**Product**
A sealed pneumatic parallel gripper with two jaws, for robots that load machine tools.

**Who needs it, and why**
A rental firm lends grippers to machine shops. They come back soaked in coolant, full of grit and often knocked. Each must go out again after a short overhaul with hand tools.

**Volume and price**
- 600 a year
- Works cost below €480

**Performance**
- Air at 6 bar, 3 to 8 bar in use
- Stroke 10 mm per jaw, in 0.1 s or less
- Grip on 20 mm fingers at 6 bar: 885 N closing, 945 N opening
- Workpieces to 4.5 kg, held by friction
- Fingers to 160 mm long
- Static overload per jaw: 2,700 N toward the base; 125 Nm about the axis across the jaws, 95 Nm about the travel axis, 75 Nm about the upright axis, from forces at a finger's end
- 20 million strokes before the guides need work

**Limits**
- 165 x 55 x 75 mm at any jaw position, without fittings
- 1.25 kg

**Environment**
- Coolant, chips and grinding dust; IP67
- -10 to 90 °C
- A line of clean air at 0.5 bar is at hand on the robot

**Must fit**
- Robot plates: four M6 on 66 x 38 mm, two diagonal holes with 10 mm centring sleeves standing out 3 mm; or M5 screws from the jaw side; or two M6 through the front, 66 mm apart and 25 mm above the base
- Fingers: two M6 per jaw at 20 mm pitch, with 10 mm sleeves standing out 3 mm
- Air: G1/8 fittings with studs to 6 mm; M5 for the 0.5 bar line
- Sensors: 4 mm round, both magnetic-field switches and flush inductive ones of 1.5 mm range. Users must fit and set them without taking off a cover.

**Maker**
A precision machine shop with its own assembly. Suppliers offer casting, forging, gears, heat treatment, sheet metal, plastics, rubber, printing, grinding and surface finishing.

---

**1. What the grip, the finger and the knock ask**

With a friction of 0.1 and a safety of 2, a 4.5 kg part needs 4.5 x 9.81 x 2 / (2 x 0.1) = 441 N per jaw, which agrees with 885 N in all.

The overload is harder. 125 Nm on a 160 mm finger is 781 N. The guides lie 20 mm below the finger's seat, so they see 781 x 0.180 = 141 Nm. The guides set the structure; the grip sets the cylinder.

**2. One piston and one wedge move both jaws**

Two horizontal pistons with racks and a pinion could do the work. Each would need 443 / 0.6 = 738 mm², a 31 mm bore before friction. That means two bores, two pistons and gear teeth to keep the jaws in step. The cost aim decides against them. One upright piston lifts a wedge whose two T-shaped wings run in slanted slots of the jaws. The hooks push and pull, so no spring is needed. If the air fails, though, bare ports would let the part drop. So each gripper goes out with two pilot-operated check valves, which screw into the G1/8 ports and have a hand vent for overhaul. Each is piloted from the other's line. Where air comes in at the back or the base, they sit in those lines, close to the gripper. Like all fittings, they aren't in the model. How long the piston's seal then keeps the grip has to be tested.

**3. The cylinder is oval, to leave a wall for the sensors**

The bore is 56 x 40 mm, or 1,897 mm². A round bore of that area is 49 mm wide. Even at the 55 mm depth limit it leaves 3 mm of wall, and a slot for a 4 mm switch is 3.8 mm deep. The oval leaves 5 mm in a housing 50 mm deep.

**4. The ramp trades force against height**

The ramps lie 35° off the piston's axis. A piston stroke of 14.6 mm gives 14.6 x tan 35° = 10.2 mm, less 0.12 mm for the hooks' play.

With a friction of 0.1 (5.7°), 40 N for piston and rod seals and 14 N for greased jaw lips, closing gives (1,070 - 40) / tan 40.7° - 0.1 x 1,030 / cos 30° - 14 = 1,065 N. Opening has no rod to subtract and gives 1,136 N. Both sums leave out the couple that the fingers put on the guides, which adds friction there. At 45° the closing force falls to about 710 N. At 30° the piston needs 17.7 mm of stroke, which adds 3 mm to the cylinder's height and as much to the wedge's chamber, too much for the 75 mm limit.

Near the closed end 20 mm fingers put a couple of 468 N x 40 mm + 599 N x 7.4 mm - 515 N x 15.1 mm = 15.4 Nm on each jaw. Its guides take that 28.6 mm apart, so their load rises from 515 to 2 x 15.4 / 0.0286 = 1,077 N. That leaves 2 x (599 - 0.1 x 1,077 / cos 30° - 7) = 935 N closing. Opening, the couple is 18.4 Nm and the load 1,287 N, which leaves 2 x (638 - 0.1 x 1,287 / cos 30° - 7) = 965 N. Ramps at 39° would save 4 mm of height, but leave only 832 and about 860 N. Even at 35° only 50 and 20 N are left for friction above 0.1, so this grip too is to be tested.

The wedge is hardened tool steel O1. At 8 bar its wings press on the jaws' ribs with 27 MPa when closed, and about 46 MPa when open, where the ribs run out at the jaw's inner end.

**5. Flat steel guides take the knocks**

Ball guides run more easily, but a knock loads their tracks at points. Guides cut in the aluminium housing would save two pieces, but grit would wear the housing itself. So two hardened rails of stainless 420 enter trapezoid grooves in jaws of case-hardened 16MnCr5.

The wedge's slope leaves the jaws' lower flanks about 43 mm long, so the 141 Nm act as a couple of up to 4.9 kN, 29 mm apart, shared by two rails. The pressure peaks near 53 MPa. The rails run the housing's whole 120 mm, so an open jaw is still held over its full 47 mm. Each pair of rails has its jaws ground to it with 0.03 mm of play, which saves gibs and their setting. Pockets in the jaws store grease.

Each rail has three lugs in blind pockets of the wall. A dowel keeps its shoulder on the wall, and four M4 screws clamp it. The dowel is a slip fit and reaches up to the top cover, which keeps it in; a pressed one would sit flush in a blind hole, with nothing to pull it by.

**6. Uneven grip must not bend the piston**

If one finger touches first, the wedge is pushed sideways. A 4 mm web on the wedge runs in 4.06 mm slots across the rails, and the rod runs in a phosphor bronze bush. At both ends of the stroke less than 3 mm of the web's height is still in the slots, so the bush must take its share there. The rails' noses are 8 mm high for this; at 6 mm, under 2 mm of the web would be left in them. The bush is pressed in and also seals the cylinder's roof. The aluminium 7075 piston floats 0.25 mm clear of the bore, centred by a tenon on the rod. It stops on the bottom cover and on the bush's flange.

**7. Two barriers keep the coolant out**

Wipers on the jaws alone would leave the channel open above. A polished stainless cover and two end caps close it. The fingers stand on sliding plates, and a double-lip frame under each plate surrounds the cover's window over the whole stroke. Inside, a lip seal on each jaw's end and a strip along each flank form the second barrier. It is still open over the jaws' inner ends, where a 0.3 mm gap under the cover leads to the wedge and only the purge air holds coolant back; a strip across each jaw's top must be added there. Air at 0.5 bar fills the wedge chamber and pushes outward.

One O-ring seals the cover on housing and caps, and U-shaped gaskets seal the caps' other three sides. The ring runs inside the mounting bores, so M5 screws can go in from above without opening anything.

**8. Air goes round the piston seal's track**

Upright 3 mm drillings meet the ports. At 200 mm/s the piston takes 379 cm³/s, or 54 m/s in one drilling. One side enters above the seal's track, the other through tunnels in the bottom cover, so the seal crosses no opening as it goes in. Plugged M5 ports at the back and M3 ports in the base are alternatives.

**9. Sensors are set from outside**

Two magnets in the piston face two C-slots in the front. For inductive sensors, each jaw carries a steel cam 0.8 mm above the face of the sensor, which sits in a holder in the housing. A threaded spindle moves the cam, and a key reaches it once one access screw is out. The holder's clamp screw lies outside the seals, behind a hole in the cap.

**10. Making 600 a year**

- Housing, aluminium 7075: milled from block on all six sides, anodised. A casting would need tooling and still be milled on nearly every face.
- Bottom cover and end caps, aluminium 6061, and piston: milled from plate, anodised.
- Wedge, rails, jaws: milled soft, hardened, then ground only where they run or locate.
- Top cover: laser cut from 1.5 mm sheet, countersunk and polished.
- Sliding plates, C45: milled, ground underneath, nickel plated.
- Bush, spindles, cams, acetal holders and plugs, sleeves: turned.
- Piston seal, jaw seals, plate rings: moulded NBR, parted away from the sealing edges. Strips are cut from an extruded profile, cap gaskets from sheet.
- Bought: O-rings, dowels, magnets, screws, port plugs and check valves.

**11. Assembly and overhaul**

1. Press in the bush and sensor holders with their rings; fit plugs, clamp screws and the caps' dowels.
2. Fit strips, end seal, cam and spindle to each jaw.
3. Set and dowel the rails, and press them to the wall while screwing them down.
4. Grease the jaws and slide them in from both ends. Lower the wedge, which draws them together.
5. Push the piston in from below and screw it to the rod. Fit the bottom cover.
6. Fit the end caps, top ring and top cover.
7. Fit the sleeves, small rings and sliding plates.
8. Test leakage, stroke and force.

Overhaul runs backwards, once both check valves are vented by hand. Every seal comes out with hand tools. The overhaul kit has a magnet that lifts the rails' dowels, and an M8 draw bolt that pulls a worn bush out and the new one in, without a press. The bush's 0.04 mm of grip presses with about 48 MPa on 320 mm²; with a friction of 0.2 that takes 48 x 320 x 0.2 = 3,100 N, or about 5 Nm at the key.

**12. Check against the brief**

- Size: met. 146.4 x 50 x 71.5 mm, with the plates fully open and over all sleeves.
- Mass: about 1.16 kg, or 1.24 kg with two check valves of at most 40 g each. That leaves 10 g on estimates, so it isn't settled until valves that light are chosen; to be weighed.
- 3 to 8 bar: to be tested, for easy starting at 3 bar and for the thin walls at 8.
- Stroke: 10.10 mm per jaw at nominal sizes; to be tested, since 0.14 mm lost from the piston's stroke uses up the margin. The heights of cylinder, spigot, bush flange and piston need tolerances that add up to less.
- Stroke time: 14.6 / 200 = 0.073 s; to be tested with the user's valve and the check valves.
- Grip: not shown; the sum gives 935 N closing and 965 N opening near the closed end, with the fingers' couple on the guides; to be tested. The margin is only about 50 and 20 N, and dry lips or a friction above 0.1 could use it up; the piston would then need more area.
- Payload: follows the grip, so as uncertain, at 4.5 x 935 / 882 = 4.8 kg near the closed end on 20 mm fingers; to be tested. Missed on 160 mm fingers: they load the guides with about 2,940 N, which leaves 2 x (599 - 0.1 x 2,940 / cos 30° - 7) = 505 N, or 2.6 kg. The buyer must say how long the fingers for 4.5 kg are; long ones need more piston area or longer guides.
- 160 mm fingers and overloads: guide pressure is low for hardened steel, at about 53 MPa, but the 4 mm lugs and their screws lie in the load path; their stresses are to be worked out for each load, then tested.
- 20 million strokes: to be tested. The piston's thin rim bends both ways each cycle, at an estimated 75 MPa at 8 bar.
- IP67: to be tested once each jaw has the strip across its top, and only claimed while the 0.5 bar air is connected.
- -10 to 90 °C: to be tested. The bush keeps at least 0.006 mm of its grip at 90 °C, and the magnets are a grade for that heat.
- Robot plates, fingers, fittings and sensors: met. Only 1.0 mm of wall lies between a G1/8 port and the cylinder, so longer studs need a spacer.
- Sensor setting: met; one access screw comes out, no cover. A magnetic switch that can't drop in through the slot's 3 mm mouth must slide in from below, before the gripper is bolted to the robot.
- Overhaul with hand tools: met, with the kit's draw bolt for the bush and its magnet for the rails' dowels.
- Cost: not costed, so the €480 stays open until every piece is priced at 600 a year. The single piston, guides without gibs, stock material and bought rings serve it; the two check valves add to it.

design.py (build123d, millimetres) builds the pieces and their assembly, and ends with product, the parts list, where each made piece names the folder of its shop programs. Its other words: bodies: what moves as one, the first standing still; joins: how the copies of a body hold; joints: a tree, each at 0 in the pose drawn; stops: copies that meet at the end of a range; loops: pins that close a linkage; order: each copy with the way it comes from, and how far; show: about six seconds of the product at work; stands: false if it is held, hung or bolted down; mounted: what a wall, door or bench holds; along: threaded on before the wire is fixed; carries: the load of its use; yearly: how many are made in a year; spec: the ratings, loads, sizes and flows of such a product; aside: pushed off its place meanwhile; drives: what moves each axis; tools: tool points with their payload; tolerances: datums, sizes and fits that matter, by piece. Part 1 of 2:

FILE: design.py
"""Sealed pneumatic two-jaw parallel gripper: an oval piston moves both jaws through a wedge hook.

x is the jaws' travel, the ports face -y, and heights (_Z) count from the housing's base face. The jaws stand closed.
"""
import math

from build123d import *


# Travel
JAW_STROKE, PISTON_STROKE, RAMP = 10, 14.6, 35  # the rated stroke, the piston's, and the ramps' angle to the piston's axis
JAW_TRAVEL = round(PISTON_STROKE * math.tan(math.radians(RAMP)), 2)  # the hooks' play takes 0.12 of it
RATED_BAR, PEAK_BAR, PURGE_BAR = 6, 8, 0.5
FINGER_L = 160  # the longest finger allowed

# Threads, as size: (pitch, tap drill). A tapped hole is (size, depth of thread, depth of drill).
G_EIGHTH = 9.73  # ISO 228 G1/8
THREADS = {2: (0.4, 1.6), 3: (0.5, 2.5), 4: (0.7, 3.3), 5: (0.8, 4.2), 6: (1, 5), G_EIGHTH: (0.907, 8.8)}
CLEARANCE = {3: 3.4, 4: 4.5, 5: 5.3, 6: 6.4}
COUNTERBORE = {3: 6, 4: 7.5, 6: 10.5}
DRILL_POINT = 118
LEAD_IN = 0.3

# Dowels 3 m6 x 10 are pressed into the housing and stand out into slip holes of the caps
DOWEL_D, DOWEL_L, DOWEL_OUT, DOWEL_ROOM = 3, 10, 4, 1
DOWEL_PRESS_D, DOWEL_SLIP_D = 2.98, 3.02

# Static O-rings have a cord of 1, squeezed by a quarter; a seat is (diameter, depth)
CORD, GROOVE_W, GROOVE_DEPTH = 1, 1.3, 0.75
SCREW_RING, SCREW_RING_SEAT = (4, CORD), (6.1, GROOVE_DEPTH)

# Sliding seals have two thin lips that lean toward the dirt, on a base that is pressed into a groove
LIP_H, LIP_ROOT, LIP_TIP, LIP_LEAN, LIP_PITCH = 0.75, 0.45, 0.25, 0.6, 1.1
LIP_BASE_W, LIP_BASE_H, LIP_BACK_W, LIP_BACK_H, LIP_GROOVE_W = 2.6, 1.1, 2.1, 0.6, 2.5

# Housing, outside
BAR_L, STEM_L, CORNER_R = 120, 81, 5
SHOULDER_Z, TOP_Z = 26.5, 57.3
DEPTH = 50
WAIST_X, WAIST_Y, WAIST_R = 38, 9.5, 10  # both ends of the stem are waisted
FOOT_Y, FOOT_R = 14.5, 5  # where the waist runs out
C_SLOT_X, C_SLOT_MOUTH = 2.9, 3  # C-slots for 4 mm round cylinder sensors
C_SLOT_D, C_SLOT_IN = 4.2, 1.7

# Mounting: four M6 from below, four M5 from above, or two M6 across
MOUNT_X, MOUNT_HEAD_D = 33, 9
MOUNT_Y, MOUNT_HEAD_Z, MOUNT_THREAD_D, MOUNT_THREAD_L = 19, 20, 6, 12
MOUNT_CORE_D = 5.1  # the M6 threads' core is wide enough for an M5 screw
CROSS_Z, CROSS_D = 25, 6.5
CROSS_HEAD_DEPTH = 11
SLEEVE_D, SLEEVE_L = 9.99, 6  # centring sleeves 10 h7
SLEEVE_BORE, SLEEVE_EDGE = 6.4, 0.2
SEAT_D, SEAT_DEPTH = 10, 3  # their seats, 10 H7
LIFT = SLEEVE_L - SEAT_DEPTH

# Air: port A, on the left, closes; port B opens
PORT_X, PORT_Z = 24.5, 15
PURGE_X, PURGE_Z = 12, 30.6
PORT_THREAD = (G_EIGHTH, 7, 7.8)  # for push-in fittings with studs to 6 long
REAR_PORT_THREAD, PURGE_THREAD = (5, 5.2, 8.3), (5, 5.2, 6.4)
PURGE_WAY_D, PURGE_WAY_DEPTH = 2.5, 16  # from both purge ports to two wells in the channel's floor
PURGE_WELL_X, PURGE_WELL_Y, PURGE_WELL_D, PURGE_WELL_Z = 10.4, 8, 6, 29.6
AIR_X, AIR_Y, AIR_D, AIR_A_TOP_Z = 23.6, 17.1, 3, 26.6  # four upright drillings, which meet the ports behind the fittings' studs
NOTCH_D, NOTCH_H, NOTCH_REACH = 16, 1.5, 3.5  # undercuts open those of port A into the cylinder, above the seal's track

# Cylinder
BORE_L, BORE_W, BORE_LEAD_IN, BORE_LEAD_ANGLE = 56, 40, 0.4, 30
ROOF_Z, ROOF_R = 27.1, 1

# Rod bush, pressed in from below, which closes its bore by 0.03; its flange ends the piston's stroke
ROD_D, BUSH_BORE, BUSH_D, BUSH_SEAT_D = 11.98, 12.04, 17.04, 17
BUSH_L, BUSH_FLANGE_D, BUSH_FLANGE_T = 8.3, 19.6, 2
BUSH_Z = ROOF_Z - BUSH_FLANGE_T
ROD_RING, ROD_RING_Z, ROD_GROOVE_D, ROD_GROOVE_W = (12, 1.5), 29.2, 14.5, 2

# Bottom cover
COVER_X, COVER_T, COVER_PLAY = 27, 6, 0.1
COVER_NOTCH_W, COVER_NOTCH_R = 10.2, 2
COVER_NOTCH_DEPTH = 4
COVER_NECK_Y, COVER_NECK_R = 14.8, 6  # round the mounting holes
COVER_END_X, COVER_END_Y, COVER_END_R = 35.5, 11.7, 3.5
COVER_SCREW_X, COVER_SCREW_Y, COVER_SCREW_Z = 30.5, 7.5, 4.2
COVER_SCREW_THREAD = (4, 7.4, 8.7)

# Its spigot and seals
SPIGOT_H, SPIGOT_WALL, SPIGOT_PLAY, SPIGOT_EDGE = 2.2, 3, 0.05, 0.2
COVER_GROOVE_Z, HOLLOW_Z = 6.4, 7.4
WELL_D, WELL_Z = 28, 2  # room for the piston's hub
AIR_RING, AIR_RING_SEAT = (3, CORD), (5.1, GROOVE_DEPTH)

# Port B passes under the cover's ring, so the piston seal crosses no opening on its way in; places count from the centre of the cylinder's round end
GATE_D, GATE_AT, GATE_Z = 13.4, 11.5, 2.6
TUNNEL_D, TUNNEL_AT, TUNNEL_H = 13, 16.5, 1.8

# Piston; its heights count from the underside of its rim. It floats clear of the bore, centred and clocked by the rod's tenon
PISTON_Z = COVER_T + SPIGOT_H
PISTON_T, PISTON_PLAY, PISTON_EDGE = 3.8, 0.25, 0.3
PISTON_GROOVE_W, PISTON_GROOVE_DEPTH = 2.2, 1.7
PISTON_SEAL_W, PISTON_SEAL_T = 1.8, 2
PISTON_SEAL_HEEL, PISTON_SEAL_CROWN = 0.8, 0.6
HUB_D, HUB_H, HUB_ROOT_R, HUB_HEAD_DEPTH = 26, 5.9, 1.5, 4
DISH_D, DISH_FLOOR = 21, BUSH_Z - PISTON_STROKE - PISTON_Z  # the dish meets the bush at the end of the stroke
PILOT_D, PILOT_FLATS, PILOT_RELIEF_D, PILOT_RELIEF = 11, 9.6, 2.5, 0.25  # the pilot's floor is level with the rim's underside
PISTON_RING, PISTON_RING_SEAT = (6, CORD), (8.6, GROOVE_DEPTH)  # under the rod's end, it closes the screw hole
MAGNET_D, MAGNET_H, MAGNET_Y, MAGNET_PLAY = 4, 3, -15, 0.1

# Channel and rails; the jaws are ground to their pair of rails
CHANNEL_W, FLOOR_Z, FLOOR_R = 24, 33.5, 1
RAIL_Z, NOSE_Y, NOSE_H, FLANK = 45.5, 7.5, 8, 30
RAIL_LEAD_L, RAIL_LEAD_ANGLE = 1.2, 15
WEB_SLOT_W, WEB_SLOT_Y, WEB_SLOT_R = 4.06, 10.9, 0.3  # across each nose, it guides the wedge's web

# A rail's three lugs lie in blind pockets of the wall, clear of the mounting holes. A dowel keeps its shoulder on the wall, and four screws bear on the lugs
LUG_INNER_X, LUG_OUTER_X = 17, 49
RAIL_SCREW_Y, RAIL_SCREW_THREAD = 17, (4, 9.2, 10.5)
RAIL_DOWEL_Y, RAIL_DOWEL_WAY_D = 15.8, 3.4
RAIL_DOWEL_L, RAIL_DOWEL_DEPTH = 20, 20.6  # a slip fit, which the top cover keeps in
LUG_Y, LUG_H, LUG_R, LUG_FLANK = 19.3, 4, 9, 60
LUG_FOOT_R, LUG_ROOT_R, LUG_EDGE = 3, 0.5, 0.6
LUG_POCKET_Y, LUG_POCKET_D, LUG_POCKET_H = 19.5, 22, 4.05
LUG_RELIEF, LUG_HEAD_ROOM = 0.7, 0.5
LUG_LOW_Z, LUG_TOP_Z = RAIL_Z - LUG_H / 2, RAIL_Z + LUG_H / 2

# Wedge and T-slots. Places across a ramp (_U) count square to it, from the middle of the head's underside
WEDGE_Z, WEDGE_H, WEDGE_L = 33.8, 8.6, 37
CORE_U, JAW_FACE_U, HOOK_U = 7.4, 7.7, 11.7
HOOK_T, HOOK_W, HOOK_NECK_W = 4, 10, 5.2
HOOK_PLAY, WING_W, WING_NECK_W, WEDGE_ROOT_R = 0.05, 9.6, 3.8, 0.5
CORE_W, WEB_T, WEB_W, WEB_LEAD_Y = 12.4, 4, 21.2, 7
ROD_L = WEDGE_Z - PISTON_Z
ROD_RELIEF_D, ROD_RELIEF_W, ROD_LEAD_ANGLE = 11.4, 1.5, 30
TENON_D, TENON_FLATS, TENON_L, TENON_EDGE = 10.98, 9.56, 2.4, 0.2
ROD_THREAD = (6, 13.6, 15.3)

# Jaws and their seals
JAW_IN, JAW_OUT, JAW_W, JAW_EDGE = 0.5, 47.8, 23.6, 0.8
JAW_LOW_Z, JAW_BACK_Z, JAW_TOP_Z = 33.7, 57, 59.1
JAW_BOSS_IN, JAW_BOSS_OUT, JAW_BOSS_W = 17.2, 49.8, 16
GUIDE_PLAY, GUIDE_ROOT_Y = 0.03, 7.2
GREASE_XS, GREASE_D = (22, 38), 10
JAW_SEAT_DEPTH, JAW_SEAT_EDGE = 2.6, 0.2
FINGER_THREAD, PLATE_THREAD = (6, 10.6, 12.1), (3, 5.2, 6.2)
JAW_LIP_SQUEEZE = 0.25
STRIP_IN, STRIP_LOW_Z = 3, 53  # a strip lies in each flank, between its groove's end and the jaw seal
STRIP_Y = CHANNEL_W / 2 + JAW_LIP_SQUEEZE - LIP_H - LIP_BASE_H
WIPER_T, WIPER_TOP_Z = 2, STRIP_LOW_Z + LIP_GROOVE_W
STUD_D, STUD_L, STUD_HOLE_D, STUD_HOLE_DEPTH = 2.7, 2.5, 2.5, 3  # four studs hold the jaw seal's corners
STUD_LOW_Y, STUD_LOW_Z, STUD_HIGH_Y, STUD_HIGH_Z = 8.7, 36.5, 7.5, 53

# Holders for flush 4 mm inductive sensors of 1.5 mm range, 0.8 from the cam; plugged as delivered
SENSOR_X, SENSOR_D, SENSOR_DEPTH, SENSOR_STOP_D = 43.5, 4, 6.5, 3
SENSOR_BORE = 4.1  # it closes by 0.05 where the holder is pressed in
SENSOR_RING, SENSOR_RING_Z, SENSOR_GROOVE_D = (4, CORD), 5.25, 5.65
SENSOR_FREE_D, SENSOR_FREE_Z = 12, 37.5  # the jaw keeps three diameters across and three ranges ahead free of steel
PLUG_THREAD = (2, 4, 5)  # for a screw to draw the plug out by
HOLDER_BORE, HOLDER_D, HOLDER_L = 8, 8.05, 6.9
HOLDER_FLANGE_D, HOLDER_FLANGE_T, HOLDER_RECESS_D = 9.6, 0.6, 10

# Below its seals a holder is a slit collar. A set screw, reached through the cap, closes the half that faces it
COLLAR_D, COLLAR_L, CROSS_SLIT_W, SLIT_W = 7.4, 4.1, 0.5, 1
CLAMP_Z, CLAMP_SCREW_L, CLAMP_THREAD, CLAMP_KEY_HOLE_D = 29, 12, (3, 14, 15), 2.4

# Switch cams; a spindle, reached through the cap's access hole, sets each anywhere along the stroke
SPINDLE_Z, SPINDLE_D, SPINDLE_L, SPINDLE_THREAD_L = 39.8, 3, 26.9, 23.5
SPINDLE_HOLE_D, SPINDLE_HOLE_DEPTH = 3.1, 25.3
SPINDLE_HEAD_D, SPINDLE_RIM, SPINDLE_COLLAR_D = 7, 0.2, 4.4
SPINDLE_SQUEEZE = 0.3  # the head presses so far into the jaw seal, whose friction keeps the setting
SPINDLE_KEY, SPINDLE_KEY_DEPTH = 2, 1.3
LOCK_X, LOCK_GROOVE_D, LOCK_GROOVE_W = 25.2, 2, 2.15
LOCK_SCREW_L, LOCK_THREAD = 3, (2, 6.1, 7.1)
CAM_D, CAM_H, CAM_LOW_Z = 5, 8.3, 33.8
CAM_NOSE_D, CAM_NOSE_H = 4, 1.2
CAM_SLOT_W, CAM_SLOT_Z, CAM_OVERTRAVEL = 5.2, 42.4, 0.3

# End caps and top cover; three pieces, with a short seam at each end
CAP_L, LID_T, RELIEF_R = 13, 1.5, 0.5
LID_TOP_Z = TOP_Z + LID_T

# Their fastenings and seals
LID_TAB_W, LID_PLAY = 40, 0.1  # the top cover's ends lie in slots of the caps
WINDOW_PLAY, WINDOW_R = 0.3, 0.6
LID_SCREW_PITCH, LID_SCREW_Y = 17.2, 20.7  # a pair stands astride each mounting bore
LID_CAP_SCREW_X, LID_CAP_SCREW_Y = 68, 15.8
LID_HOLE_D, LID_SINK_D, LID_THREAD_SINK_D = 4.7, 6.72, 4.2  # for the heads of ISO 10642 M3
LID_THREAD, CAP_SCREW_THREAD = (3, 5.5, 6.5), (3, 6, 7)
CAP_SCREW_Y, CAP_SCREW_Z, CAP_SCREW_GRIP, CAP_DOWEL_Z = 17.5, 37.5, 7, 30.5
CAP_ROOM_W, CAP_ROOM_DEPTH, CAP_ROOM_LOW_Z, CAP_ROOM_TOP_Z, CAP_ROOM_R, CAP_SETBACK = 21, 5.5, 35, 54, 4.2, 0.3
ACCESS_D, ACCESS_HEAD_D, ACCESS_HEAD_DEPTH, ACCESS_RING_SEAT = 4, 8, 2.4, (6.5, GROOVE_DEPTH)

# The top ring lies greased in a groove of housing and caps, outside the rail screws and inside the mounting bores
TOP_RING_X, TOP_RING_CAP_Y, TOP_RING_MOUNT_Y, TOP_RING_MID_X, TOP_RING_MID_Y = 64, 13.8, 13.25, 11, 19
TOP_RING_LOOP_R, TOP_RING_R, TOP_RING_SLOPE = 5, 3, 37

# A cap's gasket stands on the lower wall of its groove, and the top ring presses on its two ends
GASKET_T, GASKET_BAND, GASKET_LOW_Z, GASKET_R, GASKET_PROUD = 1, 2, 31.2, 3, 0.1
GASKET_GROOVE_W, GASKET_GROOVE_DEPTH, GASKET_GROOVE_R = 3, 0.8, 2

# Sliding plates; each finger stands on two sleeves of 10 over M6 threads
FINGER_X, FINGER_PITCH = 33.5, 20
PLATE_L, PLATE_T, PLATE_R = 59, 3.4, 2.5
PAD_L, PAD_H, PAD_R = 33, 3, 0.5
PLATE_W, PAD_W, PLATE_SCREW_GRIP = 26, 16, 1.7
PLATE_RING_L, PLATE_RING_W, PLATE_RING_R = 55.3, 22, 3  # the ring surrounds the cover's window over the whole stroke
PLATE_LIP_SQUEEZE = 0.3
PLATE_GROOVE_DEPTH = LIP_BASE_H + LIP_H - PLATE_LIP_SQUEEZE - (JAW_TOP_Z - LID_TOP_Z)
SLEEVE_RING, SLEEVE_RING_SEAT = (10, CORD), (12.6, GROOVE_DEPTH)  # between plate and jaw

# Patterns
SIDES = (1, -1)
ROD_LEAD = 1 / math.tan(math.radians(ROD_LEAD_ANGLE))
COS, SIN = math.cos(math.radians(RAMP)), math.sin(math.radians(RAMP))
BORE_FOCUS = (BORE_L - BORE_W) / 2
MOUNTS = [(i * MOUNT_X, j * MOUNT_Y) for i in SIDES for j in SIDES]
BASE_SEATS = [(MOUNT_X, -MOUNT_Y), (-MOUNT_X, MOUNT_Y)]
AIR_WAYS = [(i * AIR_X, j * AIR_Y) for i in SIDES for j in SIDES]
BASE_PORTS = [(x, y) for x, y in AIR_WAYS if y > 0]
PORTS = [(i * PORT_X, PORT_Z) for i in SIDES]
REAR_PORTS = [*PORTS, (PURGE_X, PURGE_Z)]
PURGE_WELLS = [(PURGE_WELL_X, j * PURGE_WELL_Y) for j in SIDES]
COVER_SCREWS = [(i * COVER_SCREW_X, j * COVER_SCREW_Y) for i in SIDES for j in SIDES]
RAIL_SCREW_XS = (-LUG_OUTER_X, -LUG_INNER_X, LUG_INNER_X, LUG_OUTER_X)
RAIL_SCREWS = [(x, j * RAIL_SCREW_Y) for j in SIDES for x in RAIL_SCREW_XS]
RAIL_DOWELS = [(0, j * RAIL_DOWEL_Y) for j in SIDES]
LUG_POCKET_CENTRE = LUG_POCKET_Y - LUG_POCKET_D / 2
LID_SCREWS = [(i * MOUNT_X + k * LID_SCREW_PITCH / 2, j * LID_SCREW_Y) for j in SIDES for i in SIDES for k in SIDES]
LID_CAP_SCREWS = [(i * LID_CAP_SCREW_X, j * LID_CAP_SCREW_Y) for i in SIDES for j in SIDES]
C_SLOTS = [(i * C_SLOT_X, C_SLOT_IN - DEPTH / 2) for i in SIDES]
MAGNETS = [(i * C_SLOT_X, MAGNET_Y) for i in SIDES]
STUDS = [(j * y, z - RAIL_Z) for y, z in ((STUD_LOW_Y, STUD_LOW_Z), (STUD_HIGH_Y, STUD_HIGH_Z)) for j in SIDES]
FINGER_XS = [FINGER_X - i * FINGER_PITCH / 2 for i in SIDES]
CAM_SLOT_XS = (SENSOR_X - JAW_TRAVEL - CAM_OVERTRAVEL, SENSOR_X + CAM_OVERTRAVEL)
WINDOW_IN, WINDOW_OUT = JAW_BOSS_IN - WINDOW_PLAY, JAW_BOSS_OUT + JAW_TRAVEL + WINDOW_PLAY

UP = (Align.CENTER, Align.CENTER, Align.MIN)
DOWN = (Align.CENTER, Align.CENTER, Align.MAX)


# Outlines are lists of corners (x, y, radius).

def mirrored(corners):
    """A right half, and its image across the upright axis."""
    return corners + [(-x, *rest) for x, *rest in reversed(corners)]


def quartered(corners):
    """A quarter, from the x axis to the y axis, and its three images."""
    return mirrored([(x, -y, r) for x, y, r in reversed(corners)] + corners)


def rectangle(x0, y0, x1, y1, r=0):
    return [(x0, y0, r), (x1, y0, r), (x1, y1, r), (x0, y1, r)]


def oval(inset=0):
    """The cylinder's outline, so much further in."""
    return quartered([(BORE_L / 2 - inset, BORE_W / 2 - inset, BORE_W / 2 - inset)])


def stem_outline():
    return quartered([(WAIST_X, WAIST_Y, WAIST_R), (STEM_L / 2, FOOT_Y, FOOT_R), (STEM_L / 2, DEPTH / 2, 0)])


def cover_quarter(play=0):
    return [(COVER_END_X - play, COVER_END_Y - play, COVER_END_R), (COVER_X - play, COVER_NECK_Y - play, COVER_NECK_R), (COVER_X - play, DEPTH / 2, 0)]


def cover_outline():
    quarter = cover_quarter(COVER_PLAY)
    notch = [(COVER_NOTCH_W / 2, COVER_NOTCH_DEPTH - DEPTH / 2, COVER_NOTCH_R), (COVER_NOTCH_W / 2, -DEPTH / 2, 0)]
    return mirrored(notch + [(x, -y, r) for x, y, r in reversed(quarter)] + quarter)


def rail_half_height(y, play=0):
    """Half the height of a rail's nose at y from the channel's middle, with play square to its flanks."""
    return NOSE_H / 2 + (y - NOSE_Y) * math.tan(math.radians(FLANK)) + play / math.cos(math.radians(FLANK))


def rail_lead(half_height, past=4):
    """The lead-in at a rail's end, in x and z: from beyond the end to where the full height begins."""
    return [(BAR_L / 2 + past, half_height - (RAIL_LEAD_L + past) * math.tan(math.radians(RAIL_LEAD_ANGLE)), 0), (BAR_L / 2 - RAIL_LEAD_L, half_height, 0)]


def lug_line():
    """The rail's back with its lugs, from left to right; y counts from the channel's wall."""
    flank, tip = math.radians(LUG_FLANK), LUG_Y - CHANNEL_W / 2
    apex = tip - LUG_R + LUG_R / math.cos(flank)
    foot = (apex - LUG_ROOT_R) / math.tan(flank)
    return mirrored([(-BAR_L / 2, LUG_ROOT_R, 0), (-LUG_OUTER_X - foot, LUG_ROOT_R, LUG_FOOT_R), (-LUG_OUTER_X, apex, LUG_R), (foot - LUG_OUTER_X, LUG_ROOT_R, LUG_FOOT_R),
                     (-LUG_INNER_X - foot, LUG_ROOT_R, LUG_FOOT_R), (-LUG_INNER_X - LUG_R * math.tan(flank / 2), tip, LUG_R)])


def guide_section(half_width, root_y, play, low, high):
    """The right side of what slides between the rails, in y and z from the rails' middle."""
    mouth, root = rail_half_height(half_width, play), rail_half_height(root_y, play)
    return [*low, (half_width, -mouth, 0), (root_y, -root, 0), (root_y, root, 0), (half_width, mouth, 0), (half_width, high, 0)]


def ramp_x(u, z):
    """Where the ramp at u lies, z above the wedge's underside."""
    return (u - z * SIN) / COS


def wedge_outline():
    back = HOOK_U + HOOK_T - HOOK_PLAY
    return mirrored([(WEDGE_L / 2, 0, 0), (WEDGE_L / 2, (back - WEDGE_L / 2 * COS) / SIN, 0), (ramp_x(back, WEDGE_H), WEDGE_H, 0)])


def toward_drilling(x, y, distance):
    """The point so far from the centre of the cylinder's round end, toward the air drilling at x, y."""
    focus = math.copysign(BORE_FOCUS, x)
    share = distance / math.hypot(x - focus, y)
    return focus + (x - focus) * share, y * share


def lid_outline():
    """A quarter has the tab that lies in the cap, and the relief over a mounting screw."""
    relief = MOUNT_HEAD_D / 2
    return quartered([(BAR_L / 2 + CAP_L, LID_TAB_W / 2 - LID_PLAY, 0), (BAR_L / 2 - LID_PLAY, LID_TAB_W / 2 - LID_PLAY, 0), (BAR_L / 2 - LID_PLAY, DEPTH / 2, 0),
                      (MOUNT_X + relief, DEPTH / 2, RELIEF_R), (MOUNT_X + relief, MOUNT_Y - relief, relief),
                      (MOUNT_X - relief, MOUNT_Y - relief, relief), (MOUNT_X - relief, DEPTH / 2, RELIEF_R)])


def window_outline(side):
    x0, x1 = sorted((side * WINDOW_IN, side * WINDOW_OUT))
    return rectangle(x0, -JAW_BOSS_W / 2 - WINDOW_PLAY, x1, JAW_BOSS_W / 2 + WINDOW_PLAY, WINDOW_R)


def top_ring_path(offset=0):
    """The middle of the top ring's groove, or a line so much further out."""
    loop, r = TOP_RING_LOOP_R + offset, TOP_RING_R
    top, slope = RAIL_SCREW_Y + loop, math.radians(TOP_RING_SLOPE)
    shift = offset * math.tan(slope / 2)
    rise = (RAIL_SCREW_Y + TOP_RING_LOOP_R - TOP_RING_MID_Y) / math.tan(slope)
    return quartered([(TOP_RING_X + offset, TOP_RING_CAP_Y + offset, r + offset), (LUG_OUTER_X + loop, TOP_RING_CAP_Y + offset, r - offset),
                      (LUG_OUTER_X + loop, top, loop), (LUG_OUTER_X - loop, top, loop),
                      (LUG_OUTER_X - loop, TOP_RING_MOUNT_Y + offset, r - offset), (LUG_INNER_X + loop, TOP_RING_MOUNT_Y + offset, r - offset),
                      (LUG_INNER_X + loop, top, loop), (TOP_RING_MID_X + rise - shift, top, loop),
                      (TOP_RING_MID_X - shift, TOP_RING_MID_Y + offset, TOP_RING_LOOP_R - offset)])


def u_band(half_width, low, top, width, r):
    """A band in the shape of a U, by its outer edge. Heights count from the shoulder."""
    low, top = low - SHOULDER_Z, top - SHOULDER_Z
    return mirrored([(half_width, low, r), (half_width, top, 0), (half_width - width, top, 0), (half_width - width, low + width, r - width)])


def gasket_outline():
    return u_band(TOP_RING_CAP_Y + GASKET_BAND / 2, GASKET_LOW_Z, TOP_Z - GROOVE_DEPTH + GASKET_PROUD, GASKET_BAND, GASKET_R)


def gasket_groove_outline():
    return u_band(TOP_RING_CAP_Y + GASKET_GROOVE_W / 2, GASKET_LOW_Z, LID_TOP_Z, GASKET_GROOVE_W, GASKET_GROOVE_R + GASKET_GROOVE_W / 2)


def cap_outline():
    return [(0, -DEPTH / 2, 0), (CAP_L, -DEPTH / 2, CORNER_R), (CAP_L, DEPTH / 2, CORNER_R), (0, DEPTH / 2, 0)]


def plate_ring_path(offset=0):
    return quartered([(PLATE_RING_L / 2 + offset, PLATE_RING_W / 2 + offset, PLATE_RING_R + offset)])


def lip_section():
    """A sliding seal: across its base toward the dirt, and from its groove's floor toward the track."""
    first, tip = (LIP_BASE_W - LIP_PITCH - LIP_LEAN - LIP_TIP) / 2 - LIP_BASE_W / 2, LIP_BASE_H + LIP_H
    lips = [corner for u in (first, first + LIP_PITCH) for corner in ((u, LIP_BASE_H), (u + LIP_LEAN, tip), (u + LIP_LEAN + LIP_TIP, tip), (u + LIP_ROOT, LIP_BASE_H))]
    return mirrored([(LIP_BASE_W / 2, LIP_BASE_H), (LIP_BASE_W / 2, LIP_BACK_H), (LIP_BACK_W / 2, 0)]) + lips


def pilot_reliefs():
    """Four holes clear the corners of the rod's pilot, between its round and its flats."""
    corner = Vector(math.sqrt(PILOT_D ** 2 - PILOT_FLATS ** 2) / 2, PILOT_FLATS / 2)
    centre = corner - (corner.normalized() + Vector(0, 1)).normalized() * (PILOT_RELIEF_D / 2 - PILOT_RELIEF)
    return [(i * centre.X, j * centre.Y) for i in SIDES for j in SIDES]


def blends(corners):
    """For each corner: where its arc begins, its middle, and where it ends."""
    found = []
    for before, (x, y, r), after in zip([corners[-1], *corners], corners, [*corners[1:], corners[0]]):
        p = Vector(x, y)
        a, b = (Vector(*before[:2]) - p).normalized(), (Vector(*after[:2]) - p).normalized()
        half = math.radians(a.get_angle(b)) / 2
        found.append((p + a * r / math.tan(half), p + (a + b).normalized() * (r / math.sin(half) - r), p + b * r / math.tan(half)) if r else (p, None, p))
    return found


def outline(corners):
    """A closed wire through the corners."""
    arcs, edges = blends(corners), []
    for (start, middle, end), following in zip(arcs, [*arcs[1:], arcs[0]]):
        if middle is not None:
            edges.append(Edge.make_three_point_arc(start, middle, end))
        if (following[0] - end).length > 1e-6:
            edges.append(Edge.make_line(end, following[0]))
    return Wire(edges)


def sketch(corners, plane=Plane.XY):
    with BuildSketch(plane) as drawn:
        add(Face(outline([(*corner, 0)[:3] for corner in corners])))
    return drawn.sketch


def band(path, width, plane=Plane.XY):
    """A groove's plan; path gives its middle line, so much further out."""
    with BuildSketch(plane) as drawn:
        add(Face(outline(path(width / 2))))
        add(Face(outline(path(-width / 2))), mode=Mode.SUBTRACT)
    return drawn.sketch


def level(z):
    return Plane.XY.offset(z)


def underside(z):
    """A face that looks down; holes in it rise."""
    return Plane((0, 0, z), x_dir=(1, 0, 0), z_dir=(0, 0, -1))


def on_face(normal, points):
    """Places on a face that looks along normal."""
    return [Plane(point, z_dir=normal).location for point in points]


def at_height(z, points):
    return [(x, y, z) for x, y in points]


def bore(d, depth, lead_in=0):
    """A flat-bottomed hole at each current place."""
    Cylinder(d / 2, depth, align=DOWN, mode=Mode.SUBTRACT)
    if lead_in:
        Cone(d / 2, d / 2 + lead_in, lead_in, align=DOWN, mode=Mode.SUBTRACT)


def drill(d, depth):
    point = d / 2 / math.tan(math.radians(DRILL_POINT / 2))
    section = Face(Wire.make_polygon([(0, 0, 0), (d / 2, 0, 0), (d / 2, 0, -depth), (0, 0, -depth - point)]))
    add(Solid.revolve(section, 360, Axis.Z), mode=Mode.SUBTRACT)


def tap(size, thread_depth, drill_depth):
    drill(THREADS[size][1], drill_depth)
    bore(size, thread_depth)


def turned(profile):
    """A body of revolution about z through (radius, z)."""
    revolve(sketch(profile, Plane.XZ), Axis.Z)


def make_housing():
    front, back = -DEPTH / 2, DEPTH / 2
    with BuildPart() as housing:
        extrude(sketch(stem_outline()), SHOULDER_Z, dir=(0, 0, 1))
        with BuildSketch(level(SHOULDER_Z)):
            RectangleRounded(BAR_L, DEPTH, CORNER_R)
        extrude(amount=TOP_Z - SHOULDER_Z)

        # Jaw channel, pockets and root relief for the rails' lugs, groove of the top ring
        extrude(sketch(mirrored([(CHANNEL_W / 2, FLOOR_Z, FLOOR_R), (CHANNEL_W / 2, TOP_Z, 0)]), Plane.YZ), BAR_L, both=True, mode=Mode.SUBTRACT)
        with BuildSketch(level(LUG_LOW_Z)):
            with Locations(*[(0, j * LUG_POCKET_CENTRE) for j in SIDES]):
                SlotCenterToCenter(2 * LUG_INNER_X, LUG_POCKET_D)
            with Locations(*[(i * LUG_OUTER_X, j * LUG_POCKET_CENTRE) for i in SIDES for j in SIDES]):
                Circle(LUG_POCKET_D / 2)
        extrude(amount=LUG_POCKET_H, mode=Mode.SUBTRACT)
        with Locations((0, 0, RAIL_Z)):
            Box(BAR_L, CHANNEL_W + 2 * LUG_RELIEF, LUG_H + 2 * LUG_RELIEF, mode=Mode.SUBTRACT)
        extrude(band(top_ring_path, GROOVE_W, level(TOP_Z)), GROOVE_DEPTH, dir=(0, 0, -1), mode=Mode.SUBTRACT)

        # Recess of the bottom cover, cylinder, seat of the rod bush
        extrude(sketch(quartered(cover_quarter())), COVER_T, dir=(0, 0, 1), mode=Mode.SUBTRACT)
        extrude(sketch(oval(), level(COVER_T)), ROOF_Z - COVER_T, dir=(0, 0, 1), mode=Mode.SUBTRACT)
        fillet(housing.faces().filter_by(Plane.XY).filter_by_position(Axis.Z, ROOF_Z - 0.01, ROOF_Z + 0.01)[0].edges(), ROOF_R)
        extrude(sketch(oval(-BORE_LEAD_IN), level(COVER_T)), 1, dir=(0, 0, 1), taper=BORE_LEAD_ANGLE, mode=Mode.SUBTRACT)
        with Locations(underside(ROOF_Z)):
            bore(BUSH_SEAT_D, FLOOR_Z - ROOF_Z, LEAD_IN)

        # Sensor slots
        with BuildSketch(level(COVER_T)):
            with Locations(*C_SLOTS):
                Circle(C_SLOT_D / 2)
                Rectangle(C_SLOT_MOUTH, C_SLOT_IN, align=(Align.CENTER, Align.MAX))
        extrude(amount=TOP_Z - COVER_T, mode=Mode.SUBTRACT)

        # Mounting holes
        with Locations(*at_height(TOP_Z, MOUNTS)):
            bore(MOUNT_HEAD_D, TOP_Z - MOUNT_HEAD_Z)
            bore(CLEARANCE[5], TOP_Z - MOUNT_THREAD_L)
        with Locations(*on_face((0, 0, -1), at_height(0, MOUNTS))):
            bore(MOUNT_THREAD_D, MOUNT_THREAD_L)
        with Locations(*on_face((0, 0, -1), at_height(0, BASE_SEATS))):
            bore(SEAT_D, SEAT_DEPTH, LEAD_IN)
        with Locations(*on_face((0, -1, 0), [(i * MOUNT_X, front, CROSS_Z) for i in SIDES])):
            bore(CROSS_D, DEPTH)
            bore(COUNTERBORE[6], CROSS_HEAD_DEPTH)
        with Locations(*on_face((0, 1, 0), [(i * MOUNT_X, back, CROSS_Z) for i in SIDES])):
            bore(SEAT_D, SEAT_DEPTH, LEAD_IN)

        # Ports and air ways
        with Locations(*on_face((0, -1, 0), [(x, front, z) for x, z in PORTS])):
            tap(*PORT_THREAD)
        with Locations(*on_face((0, 1, 0), [(x, back, z) for x, z in PORTS])):
            tap(*REAR_PORT_THREAD)
        for j in SIDES:
            with Locations(*on_face((0, j, 0), [(PURGE_X, j * DEPTH / 2, PURGE_Z)])):
                tap(*PURGE_THREAD)
                drill(PURGE_WAY_D, PURGE_WAY_DEPTH)
        with Locations(*at_height(FLOOR_Z, PURGE_WELLS)):
            bore(PURGE_WELL_D, FLOOR_Z - PURGE_WELL_Z)
        for x, y in AIR_WAYS:
            with Locations(*on_face((0, 0, -1), [(x, y, COVER_T)])):
                drill(AIR_D, (AIR_A_TOP_Z if x < 0 else PORT_Z) - COVER_T)
        with Locations(*[(*toward_drilling(-AIR_X, j * AIR_Y, (BORE_W - NOTCH_D) / 2 + NOTCH_REACH), ROOF_Z) for j in SIDES]):
            bore(NOTCH_D, NOTCH_H)

        # Sensor holders and their clamp screws; screws and dowels of the caps
        with Locations(*on_face((0, 0, -1), [(i * SENSOR_X, 0, SHOULDER_Z) for i in SIDES])):
            bore(HOLDER_BORE, FLOOR_Z - SHOULDER_Z)
            bore(HOLDER_RECESS_D, HOLDER_FLANGE_T)
        for i in SIDES:
            with Locations(*on_face((i, 0, 0), [(i * BAR_L / 2, 0, CLAMP_Z)])):
                tap(*CLAMP_THREAD)
            with Locations(*on_face((i, 0, 0), [(i * BAR_L / 2, j * CAP_SCREW_Y, CAP_SCREW_Z) for j in SIDES])):
                tap(*CAP_SCREW_THREAD)
            with Locations(*on_face((i, 0, 0), [(i * BAR_L / 2, j * CAP_SCREW_Y, CAP_DOWEL_Z) for j in SIDES])):
                drill(DOWEL_PRESS_D, DOWEL_L - DOWEL_OUT + DOWEL_ROOM)

        # Dowels and screws of the rails, screws of top cover and bottom cover
        with Locations(*at_height(TOP_Z, RAIL_DOWELS)):
            bore(RAIL_DOWEL_WAY_D, TOP_Z - LUG_TOP_Z)
            drill(DOWEL_SLIP_D, RAIL_DOWEL_DEPTH)
        with Locations(*at_height(TOP_Z, RAIL_SCREWS)):
            bore(COUNTERBORE[4], TOP_Z - LUG_TOP_Z + LUG_HEAD_ROOM)
        with Locations(*at_height(LUG_LOW_Z, RAIL_SCREWS)):
            tap(*RAIL_SCREW_THREAD)
        with Locations(*at_height(TOP_Z, LID_SCREWS)):
            tap(*LID_THREAD)
            bore(3, 1, (LID_THREAD_SINK_D - 3) / 2)
        with Locations(*on_face((0, 0, -1), at_height(COVER_T, COVER_SCREWS))):
            tap(*COVER_SCREW_THREAD)
    return housing.part


def bush_profile():
    """From the end that looks at the wedge, down to the flange."""
    return [(BUSH_D / 2 - LEAD_IN / 2, BUSH_L), (BUSH_D / 2, BUSH_L - 2 * LEAD_IN), (BUSH_D / 2, BUSH_FLANGE_T), (BUSH_FLANGE_D / 2, BUSH_FLANGE_T), (BUSH_FLANGE_D / 2, 0)]


def make_rod_bush():
    with BuildPart() as bush:
        turned([(0, BUSH_L), *bush_profile(), (0, 0)])
        with Locations(level(BUSH_L), underside(0)):
            bore(BUSH_BORE, BUSH_L, LEAD_IN)
        with Locations((0, 0, ROD_RING_Z - BUSH_Z)):
            Cylinder(ROD_GROOVE_D / 2, ROD_GROOVE_W, mode=Mode.SUBTRACT)
    return bush.part


def make_bottom_cover():
    with BuildPart() as cover:
        extrude(sketch(cover_outline()), COVER_T, dir=(0, 0, 1))
        extrude(sketch(oval(SPIGOT_PLAY), level(COVER_T)), SPIGOT_H, dir=(0, 0, 1))
        chamfer(cover.edges().group_by(Axis.Z)[-1], SPIGOT_EDGE)
        extrude(band(lambda out: oval(-out), 2 * GROOVE_DEPTH, level(COVER_GROOVE_Z)), GROOVE_W, dir=(0, 0, 1), mode=Mode.SUBTRACT)
        extrude(sketch(oval(SPIGOT_WALL), level(HOLLOW_Z)), SPIGOT_H, dir=(0, 0, 1), mode=Mode.SUBTRACT)
        with Locations((0, 0, PISTON_Z)):
            bore(WELL_D, PISTON_Z - WELL_Z)
        # The air of port B goes down two holes, through tunnels under the spigot, and up the gates beneath the piston
        for j in SIDES:
            gate, end = (toward_drilling(AIR_X, j * AIR_Y, at) for at in (GATE_AT, TUNNEL_AT))
            with Locations((*gate, PISTON_Z)):
                bore(GATE_D, PISTON_Z - GATE_Z)
            with BuildSketch(level(GATE_Z)):
                SlotCenterPoint((Vector(*gate) + Vector(*end)) / 2, end, TUNNEL_D)
            extrude(amount=TUNNEL_H, mode=Mode.SUBTRACT)
            with Locations((AIR_X, j * AIR_Y, COVER_T)):
                bore(AIR_D, COVER_T - GATE_Z)
        with Locations(*at_height(COVER_T, AIR_WAYS)):
            bore(*AIR_RING_SEAT)
        with Locations(*at_height(COVER_T, BASE_PORTS)):
            bore(3, COVER_T)
        with Locations(*on_face((0, 0, -1), at_height(0, COVER_SCREWS))):
            bore(CLEARANCE[4], COVER_T)
            bore(COUNTERBORE[4], COVER_SCREW_Z)
    return cover.part


def make_piston():
    land = (PISTON_T - PISTON_GROOVE_W) / 2
    with BuildPart() as piston:
        extrude(sketch(oval(PISTON_PLAY)), PISTON_T, dir=(0, 0, 1))
        chamfer(piston.edges().filter_by(Plane.XY), PISTON_EDGE)
        with BuildSketch(level(land)):
            SlotOverall(BORE_L, BORE_W)
            SlotOverall(BORE_L - 2 * PISTON_GROOVE_DEPTH, BORE_W - 2 * PISTON_GROOVE_DEPTH, mode=Mode.SUBTRACT)
        extrude(amount=PISTON_GROOVE_W, mode=Mode.SUBTRACT)
        Cylinder(HUB_D / 2, HUB_H, align=DOWN)
        fillet(piston.faces().filter_by(Plane.XY).filter_by_position(Axis.Z, -0.01, 0.01)[0].inner_wires()[0].edges(), HUB_ROOT_R)
        with Locations((0, 0, PISTON_T)):
            bore(DISH_D, PISTON_T - DISH_FLOOR)
        with BuildSketch():
            Circle(PILOT_D / 2)
            Rectangle(PILOT_D, PILOT_FLATS, mode=Mode.INTERSECT)
        extrude(amount=DISH_FLOOR, mode=Mode.SUBTRACT)
        chamfer(piston.faces().filter_by(Plane.XY).filter_by_position(Axis.Z, DISH_FLOOR - 0.01, DISH_FLOOR + 0.01)[0].inner_wires()[0].edges(), TENON_EDGE)
        with Locations(*at_height(DISH_FLOOR, pilot_reliefs())):
            bore(PILOT_RELIEF_D, DISH_FLOOR)
        bore(*PISTON_RING_SEAT)
        bore(CLEARANCE[6], HUB_H)
        with Locations(underside(-HUB_H)):
            bore(COUNTERBORE[6], HUB_HEAD_DEPTH)
        with Locations(*at_height(PISTON_T, MAGNETS)):
            bore(MAGNET_D + MAGNET_PLAY, MAGNET_H + MAGNET_PLAY)
    return piston.part


def make_piston_seal():
    heel = BORE_W / 2 - PISTON_GROOVE_DEPTH
    half = [(heel, PISTON_SEAL_W / 2), (heel + PISTON_SEAL_HEEL, PISTON_SEAL_W / 2), (heel + PISTON_SEAL_T, PISTON_SEAL_CROWN / 2)]
    section = half + [(r, -z) for r, z in reversed(half)]
    with BuildPart() as seal:
        for i in SIDES:
            side = sketch(section, Plane((i * BORE_FOCUS, 0, 0), x_dir=(0, -i, 0), z_dir=(-i, 0, 0)))
            revolve(side, Axis((i * BORE_FOCUS, 0, 0), (0, 0, 1)), 180)
            extrude(side, 2 * BORE_FOCUS, dir=(-i, 0, 0))
    return seal.part


def rod_profile():
    """From the tenon's end, over the cone that passes the rod's seal, up to the relief."""
    return [(TENON_D / 2 - TENON_EDGE, -ROD_L), (TENON_D / 2, TENON_EDGE - ROD_L), (TENON_D / 2, TENON_L - ROD_L),
            (ROD_D / 2, TENON_L - ROD_L + ROD_LEAD * (ROD_D - TENON_D) / 2), (ROD_D / 2, -ROD_RELIEF_W)]


def make_wedge():
    """The origin lies in the middle of the head's underside."""
    web = quartered([(WEB_T / 2 + 1, CORE_W / 2, 0), (WEB_T / 2, CORE_W / 2, WEDGE_ROOT_R), (WEB_T / 2, WEB_W / 2, 0)])
    with BuildPart() as wedge:
        extrude(sketch(wedge_outline(), Plane.XZ), WING_W / 2, both=True)
        extrude(sketch(mirrored([(ramp_x(CORE_U, z), z) for z in (0, WEDGE_H)]), Plane.XZ), CORE_W / 2, both=True)
        extrude(sketch(web), WEDGE_H, dir=(0, 0, 1))
        # Grooves for the jaws' ribs
        for i in SIDES:
            across = Plane((0, 0, 0), x_dir=(i * COS, 0, SIN), z_dir=(-i * SIN, 0, COS))
            for j in SIDES:
                extrude(sketch(rectangle(CORE_U, j * WING_NECK_W / 2, HOOK_U + HOOK_PLAY, j * WEB_W, WEDGE_ROOT_R), across), WEDGE_L, both=True, mode=Mode.SUBTRACT)
        # The web's lower edges lead it into the rails' slots
        for i in SIDES:
            for j in SIDES:
                corner = [(i * (WEB_T / 2 - LEAD_IN), 0), (i * WEB_T / 2, 0), (i * WEB_T / 2, LEAD_IN)]
                extrude(sketch(corner, Plane.XZ.offset(j * WEB_LEAD_Y)), WEB_W, dir=(0, -j, 0), mode=Mode.SUBTRACT)
        turned([(0, -ROD_L), *rod_profile(), (ROD_RELIEF_D / 2, -ROD_RELIEF_W), (ROD_RELIEF_D / 2, 0), (0, 0)])
        for j in SIDES:
            flat = [(j * TENON_FLATS / 2, -ROD_L), (j * TENON_FLATS / 2, TENON_L - ROD_L), (j * ROD_D, TENON_L - ROD_L + ROD_LEAD * (ROD_D - TENON_FLATS / 2)), (j * ROD_D, -ROD_L)]
            extrude(sketch(flat, Plane.YZ), ROD_D, both=True, mode=Mode.SUBTRACT)
        with Locations(underside(-ROD_L)):
            tap(*ROD_THREAD)
    return wedge.part


def make_rail():
    """The origin lies in the middle of the shoulder that bears on the channel's wall; the nose points to -y."""
    wall, face = CHANNEL_W / 2, LUG_H / 2
    half = [(-LUG_ROOT_R, face + 1), (0, face + 1), (0, face, LUG_ROOT_R), (LUG_Y - wall - LUG_EDGE, face), (LUG_Y - wall, face - LUG_EDGE)]
    with BuildPart() as rail:
        extrude(sketch(half + [(y, -z, *r) for y, z, *r in reversed(half)], Plane.YZ), BAR_L / 2, both=True)
        extrude(sketch([*lug_line(), (BAR_L / 2, -wall), (-BAR_L / 2, -wall)]), LUG_H, both=True, mode=Mode.INTERSECT)
        with BuildSketch():
            with Locations(*[(x, RAIL_SCREW_Y - wall) for x in RAIL_SCREW_XS]):
                Circle(CLEARANCE[4] / 2)
                Rectangle(CLEARANCE[4], LUG_R, align=(Align.CENTER, Align.MIN))
        extrude(amount=LUG_H, both=True, mode=Mode.SUBTRACT)
        # The nose narrows at both ends, to lead the jaw and its seal on
        extrude(sketch(quartered(rail_lead(rail_half_height(wall))), Plane.XZ), wall - NOSE_Y, taper=FLANK)
        Box(BAR_L, DEPTH, DEPTH, mode=Mode.INTERSECT)
        extrude(sketch(rectangle(-WEB_SLOT_W / 2, -wall, WEB_SLOT_W / 2, WEB_SLOT_Y - wall, WEB_SLOT_R)), DEPTH, both=True, mode=Mode.SUBTRACT)
        with Locations((0, RAIL_DOWEL_Y - wall, face)):
            bore(DOWEL_SLIP_D, LUG_H, LEAD_IN)
    return rail.part


def make_jaw():
    """The origin lies where the piston's axis crosses the rails' middle, with the jaw closed."""
    low, strip, back, top = (z - RAIL_Z for z in (JAW_LOW_Z, STRIP_LOW_Z + LIP_GROOVE_W / 2, JAW_BACK_Z, JAW_TOP_Z))
    section = guide_section(JAW_W / 2, GUIDE_ROOT_Y, GUIDE_PLAY, [(JAW_W / 2 - JAW_EDGE, low, 0), (JAW_W / 2, low + JAW_EDGE, 0)], back)
    ramp = Plane((0, 0, WEDGE_Z - RAIL_Z), x_dir=(0, 1, 0), z_dir=(COS, 0, SIN))
    with BuildPart() as jaw:
        extrude(sketch(mirrored(section), Plane.YZ.offset(JAW_IN)), JAW_OUT - JAW_IN, dir=(1, 0, 0))
        extrude(sketch(rectangle(JAW_BOSS_IN, -JAW_BOSS_W / 2, JAW_BOSS_OUT, JAW_BOSS_W / 2), level(WIPER_TOP_Z - RAIL_Z)), JAW_TOP_Z - WIPER_TOP_Z, dir=(0, 0, 1))
        # Slanted end, with the T-slot for the wedge's wing
        with Locations(ramp):
            Box(DEPTH, BAR_L, JAW_FACE_U, align=UP, mode=Mode.SUBTRACT)
            Box(HOOK_NECK_W, BAR_L, HOOK_U, align=UP, mode=Mode.SUBTRACT)
        with Locations(ramp.offset(HOOK_U)):
            Box(HOOK_W, BAR_L, HOOK_T, align=UP, mode=Mode.SUBTRACT)
        # Grease pockets and the strip's groove in each flank, holes for the jaw seal's studs
        for j in SIDES:
            with Locations(*on_face((0, j, 0), [(x, j * JAW_W / 2, 0) for x in GREASE_XS])):
                bore(GREASE_D, JAW_W / 2 - GUIDE_ROOT_Y)
            with BuildSketch(Plane.XZ.offset(j * STRIP_Y)):
                SlotCenterPoint(((STRIP_IN + BAR_L) / 2, strip), (BAR_L, strip), LIP_GROOVE_W)
            extrude(amount=j * JAW_W, mode=Mode.SUBTRACT)
        with Locations(*on_face((1, 0, 0), [(JAW_OUT, y, z) for y, z in STUDS])):
            drill(STUD_HOLE_D, STUD_HOLE_DEPTH)
        with Locations(*[(x, 0, top) for x in FINGER_XS]):
            tap(*FINGER_THREAD)
            bore(SEAT_D, JAW_SEAT_DEPTH, JAW_SEAT_EDGE)
        with Locations((FINGER_X, 0, top)):
            tap(*PLATE_THREAD)
            bore(*SCREW_RING_SEAT)
        # Free room over the sensor; room of the switch cam, its spindle and the lock screw
        with BuildSketch(level(low)):
            SlotCenterPoint((JAW_OUT, 0), (SENSOR_X - JAW_TRAVEL, 0), SENSOR_FREE_D)
        extrude(amount=SENSOR_FREE_Z - JAW_LOW_Z, mode=Mode.SUBTRACT)
        with BuildSketch(level(low)):
            with Locations((sum(CAM_SLOT_XS) / 2, 0)):
                SlotCenterToCenter(CAM_SLOT_XS[1] - CAM_SLOT_XS[0], CAM_SLOT_W)
        extrude(amount=CAM_SLOT_Z - JAW_LOW_Z, mode=Mode.SUBTRACT)
        with Locations(*on_face((1, 0, 0), [(JAW_OUT, 0, SPINDLE_Z - RAIL_Z)])):
            drill(SPINDLE_HOLE_D, SPINDLE_HOLE_DEPTH)
        with Locations(*on_face((0, 0, -1), [(LOCK_X, 0, low)])):
            tap(*LOCK_THREAD)
    return jaw.part


def wiper_section(proud, x):
    """A section of the jaw seal at x, standing so far proud of the channel and the rails."""
    half = CHANNEL_W / 2 + proud
    return sketch(mirrored(guide_section(half, NOSE_Y + proud, -proud, [(half, FLOOR_Z - RAIL_Z - proud, FLOOR_R + proud)], WIPER_TOP_Z - RAIL_Z)), Plane.YZ.offset(x))

def make_jaw_seal():
    """A plate on the jaw's end, whose two lips wipe channel and rails. The origin lies on the jaw's end face, at the rails' middle."""
    tip, root, reach = JAW_LIP_SQUEEZE, JAW_LIP_SQUEEZE - LIP_H, LIP_LEAN + LIP_TIP
    sink = (SPINDLE_HEAD_D - SPINDLE_COLLAR_D) / 2 + SPINDLE_RIM - SPINDLE_SQUEEZE
    with BuildPart() as seal:
        for x in (WIPER_T - reach - LIP_PITCH, WIPER_T - reach):
            loft([wiper_section(root, x), wiper_section(tip, x + LIP_LEAN), wiper_section(tip, x + reach)], ruled=True)
            loft([wiper_section(root, x + LIP_ROOT), wiper_section(tip, x + reach)], ruled=True, mode=Mode.SUBTRACT)
        extrude(wiper_section(root, 0), WIPER_T, dir=(1, 0, 0))
        with Locations(*on_face((-1, 0, 0), [(0, y, z) for y, z in STUDS])):
            Cylinder(STUD_D / 2, STUD_L, align=UP)
        chamfer(seal.edges().group_by(Axis.X)[0], LEAD_IN)
        with Locations(*on_face((1, 0, 0), [(WIPER_T, 0, SPINDLE_Z - RAIL_Z)])):
            bore(SPINDLE_COLLAR_D, WIPER_T, sink)
    return seal.part


def make_jaw_strip():
    """It runs along z about the origin, with its lips toward +y; they lean to +x."""
    with BuildPart() as strip:
        extrude(sketch(lip_section()), (JAW_OUT - STRIP_IN) / 2, both=True)
    return strip.part


def spindle_profile():
    """From the tip to the head's face, which lies at z = 0."""
    r, head, collar = SPINDLE_D / 2, SPINDLE_HEAD_D / 2, SPINDLE_COLLAR_D / 2
    return [(r - LEAD_IN, -SPINDLE_L), (r, LEAD_IN - SPINDLE_L), (r, -WIPER_T), (collar, -WIPER_T), (collar, collar - head - SPINDLE_RIM), (head, -SPINDLE_RIM), (head, 0)]


def make_cam_spindle():
    with BuildPart() as spindle:
        turned([(0, -SPINDLE_L), *spindle_profile(), (0, 0)])
        with BuildSketch(level(LOCK_X - JAW_OUT - WIPER_T)):
            Circle(SPINDLE_D)
            Circle(LOCK_GROOVE_D / 2, mode=Mode.SUBTRACT)
        extrude(amount=LOCK_GROOVE_W / 2, both=True, mode=Mode.SUBTRACT)
        drill(SPINDLE_KEY, SPINDLE_KEY_DEPTH + SPINDLE_RIM)
        socket(SPINDLE_KEY, 0, SPINDLE_KEY_DEPTH)
    return spindle.part


def cam_profile():
    """From the nose, which the sensor sees, upward."""
    return [(CAM_NOSE_D / 2, 0), (CAM_NOSE_D / 2, CAM_NOSE_H), (CAM_D / 2, CAM_NOSE_H), (CAM_D / 2, CAM_H)]


def make_switch_cam():
    with BuildPart() as cam:
        turned([(0, 0), *cam_profile(), (0, CAM_H)])
        with Locations(*on_face((1, 0, 0), [(CAM_D / 2, 0, SPINDLE_Z - CAM_LOW_Z)])):
            bore(SPINDLE_D, CAM_D)
    return cam.part


def holder_profile():
    """From the end that looks at the cam, down to the flange."""
    return [(HOLDER_D / 2 - LEAD_IN, HOLDER_L), (HOLDER_D / 2, HOLDER_L - 2 * LEAD_IN), (HOLDER_D / 2, COLLAR_L), (COLLAR_D / 2, COLLAR_L),
            (COLLAR_D / 2, HOLDER_FLANGE_T), (HOLDER_FLANGE_D / 2, HOLDER_FLANGE_T), (HOLDER_FLANGE_D / 2, 0)]


def make_sensor_holder():
    """The collar's free half looks along +x; the slit in the flange shows how it stands."""
    with BuildPart() as holder:
        turned([(0, HOLDER_L), *holder_profile(), (0, 0)])
        with Locations(underside(0)):
            bore(SENSOR_BORE, SENSOR_DEPTH)
            bore(SENSOR_STOP_D, HOLDER_L)
        with Locations((0, 0, SENSOR_RING_Z)):
            Cylinder(SENSOR_GROOVE_D / 2, GROOVE_W, mode=Mode.SUBTRACT)
        extrude(sketch(rectangle(-SLIT_W / 2, -HOLDER_D, HOLDER_D, HOLDER_D), level(COLLAR_L)), CROSS_SLIT_W, dir=(0, 0, -1), mode=Mode.SUBTRACT)
        extrude(sketch(rectangle(-SLIT_W / 2, 0, SLIT_W / 2, HOLDER_D)), COLLAR_L, dir=(0, 0, 1), mode=Mode.SUBTRACT)
    return holder.part


def plug_profile():
    return [(SENSOR_D / 2 - LEAD_IN, SENSOR_DEPTH), (SENSOR_D / 2, SENSOR_DEPTH - 2 * LEAD_IN), (SENSOR_D / 2, 0)]


def make_sensor_plug():
    with BuildPart() as plug:
        turned([(0, SENSOR_DEPTH), *plug_profile(), (0, 0)])
        with Locations(underside(0)):
            tap(*PLUG_THREAD)
    return plug.part


def cap_room_outline():
    return rectangle(-CAP_ROOM_W / 2, CAP_ROOM_LOW_Z - SHOULDER_Z, CAP_ROOM_W / 2, CAP_ROOM_TOP_Z - SHOULDER_Z, CAP_ROOM_R)


def make_end_cap():
    """The origin lies in the middle of the lower edge that meets the housing."""
    slot_floor = TOP_Z - SHOULDER_Z
    with BuildPart() as cap:
        extrude(sketch(cap_outline()), LID_TOP_Z - SHOULDER_Z, dir=(0, 0, 1))
        with Locations((CAP_L / 2, 0, slot_floor)):
            Box(CAP_L, LID_TAB_W, LID_T, align=UP, mode=Mode.SUBTRACT)
        extrude(band(top_ring_path, GROOVE_W, Plane((-BAR_L / 2, 0, slot_floor))), GROOVE_DEPTH, dir=(0, 0, -1), mode=Mode.SUBTRACT)
        # Groove of the gasket; inside it the face stands back from rails and jaw
        extrude(sketch(gasket_groove_outline(), Plane.YZ), GASKET_GROOVE_DEPTH, dir=(1, 0, 0), mode=Mode.SUBTRACT)
        extrude(sketch(mirrored(gasket_groove_outline()[:2]), Plane.YZ), CAP_SETBACK, dir=(1, 0, 0), mode=Mode.SUBTRACT)
        extrude(sketch(cap_room_outline(), Plane.YZ), CAP_ROOM_DEPTH, dir=(1, 0, 0), mode=Mode.SUBTRACT)
        with Locations(*on_face((-1, 0, 0), [(0, j * CAP_SCREW_Y, CAP_DOWEL_Z - SHOULDER_Z) for j in SIDES])):
            drill(DOWEL_SLIP_D, DOWEL_OUT + DOWEL_ROOM)
        with Locations(*on_face((1, 0, 0), [(CAP_L, j * CAP_SCREW_Y, CAP_SCREW_Z - SHOULDER_Z) for j in SIDES])):
            bore(CLEARANCE[3], CAP_L)
            bore(COUNTERBORE[3], CAP_L - CAP_SCREW_GRIP)
        # Ways for the keys of the sensor's clamp screw and of the cam spindle
        with Locations(*on_face((1, 0, 0), [(CAP_L, 0, CLAMP_Z - SHOULDER_Z)])):
            bore(CLAMP_KEY_HOLE_D, CAP_L)
        with Locations(*on_face((1, 0, 0), [(CAP_L, 0, SPINDLE_Z - SHOULDER_Z)])):
            bore(ACCESS_D, CAP_L)
            bore(ACCESS_HEAD_D, ACCESS_HEAD_DEPTH)
        with Locations(*on_face((1, 0, 0), [(CAP_L - ACCESS_HEAD_DEPTH, 0, SPINDLE_Z - SHOULDER_Z)])):
            bore(*ACCESS_RING_SEAT)
        with Locations(*[(LID_CAP_SCREW_X - BAR_L / 2, j * LID_CAP_SCREW_Y, slot_floor) for j in SIDES]):
            tap(*LID_THREAD)
            bore(3, 1, (LID_THREAD_SINK_D - 3) / 2)
    return cap.part


def make_cap_gasket():
    with BuildPart() as gasket:
        extrude(sketch(gasket_outline()), GASKET_T, dir=(0, 0, 1))
    return gasket.part
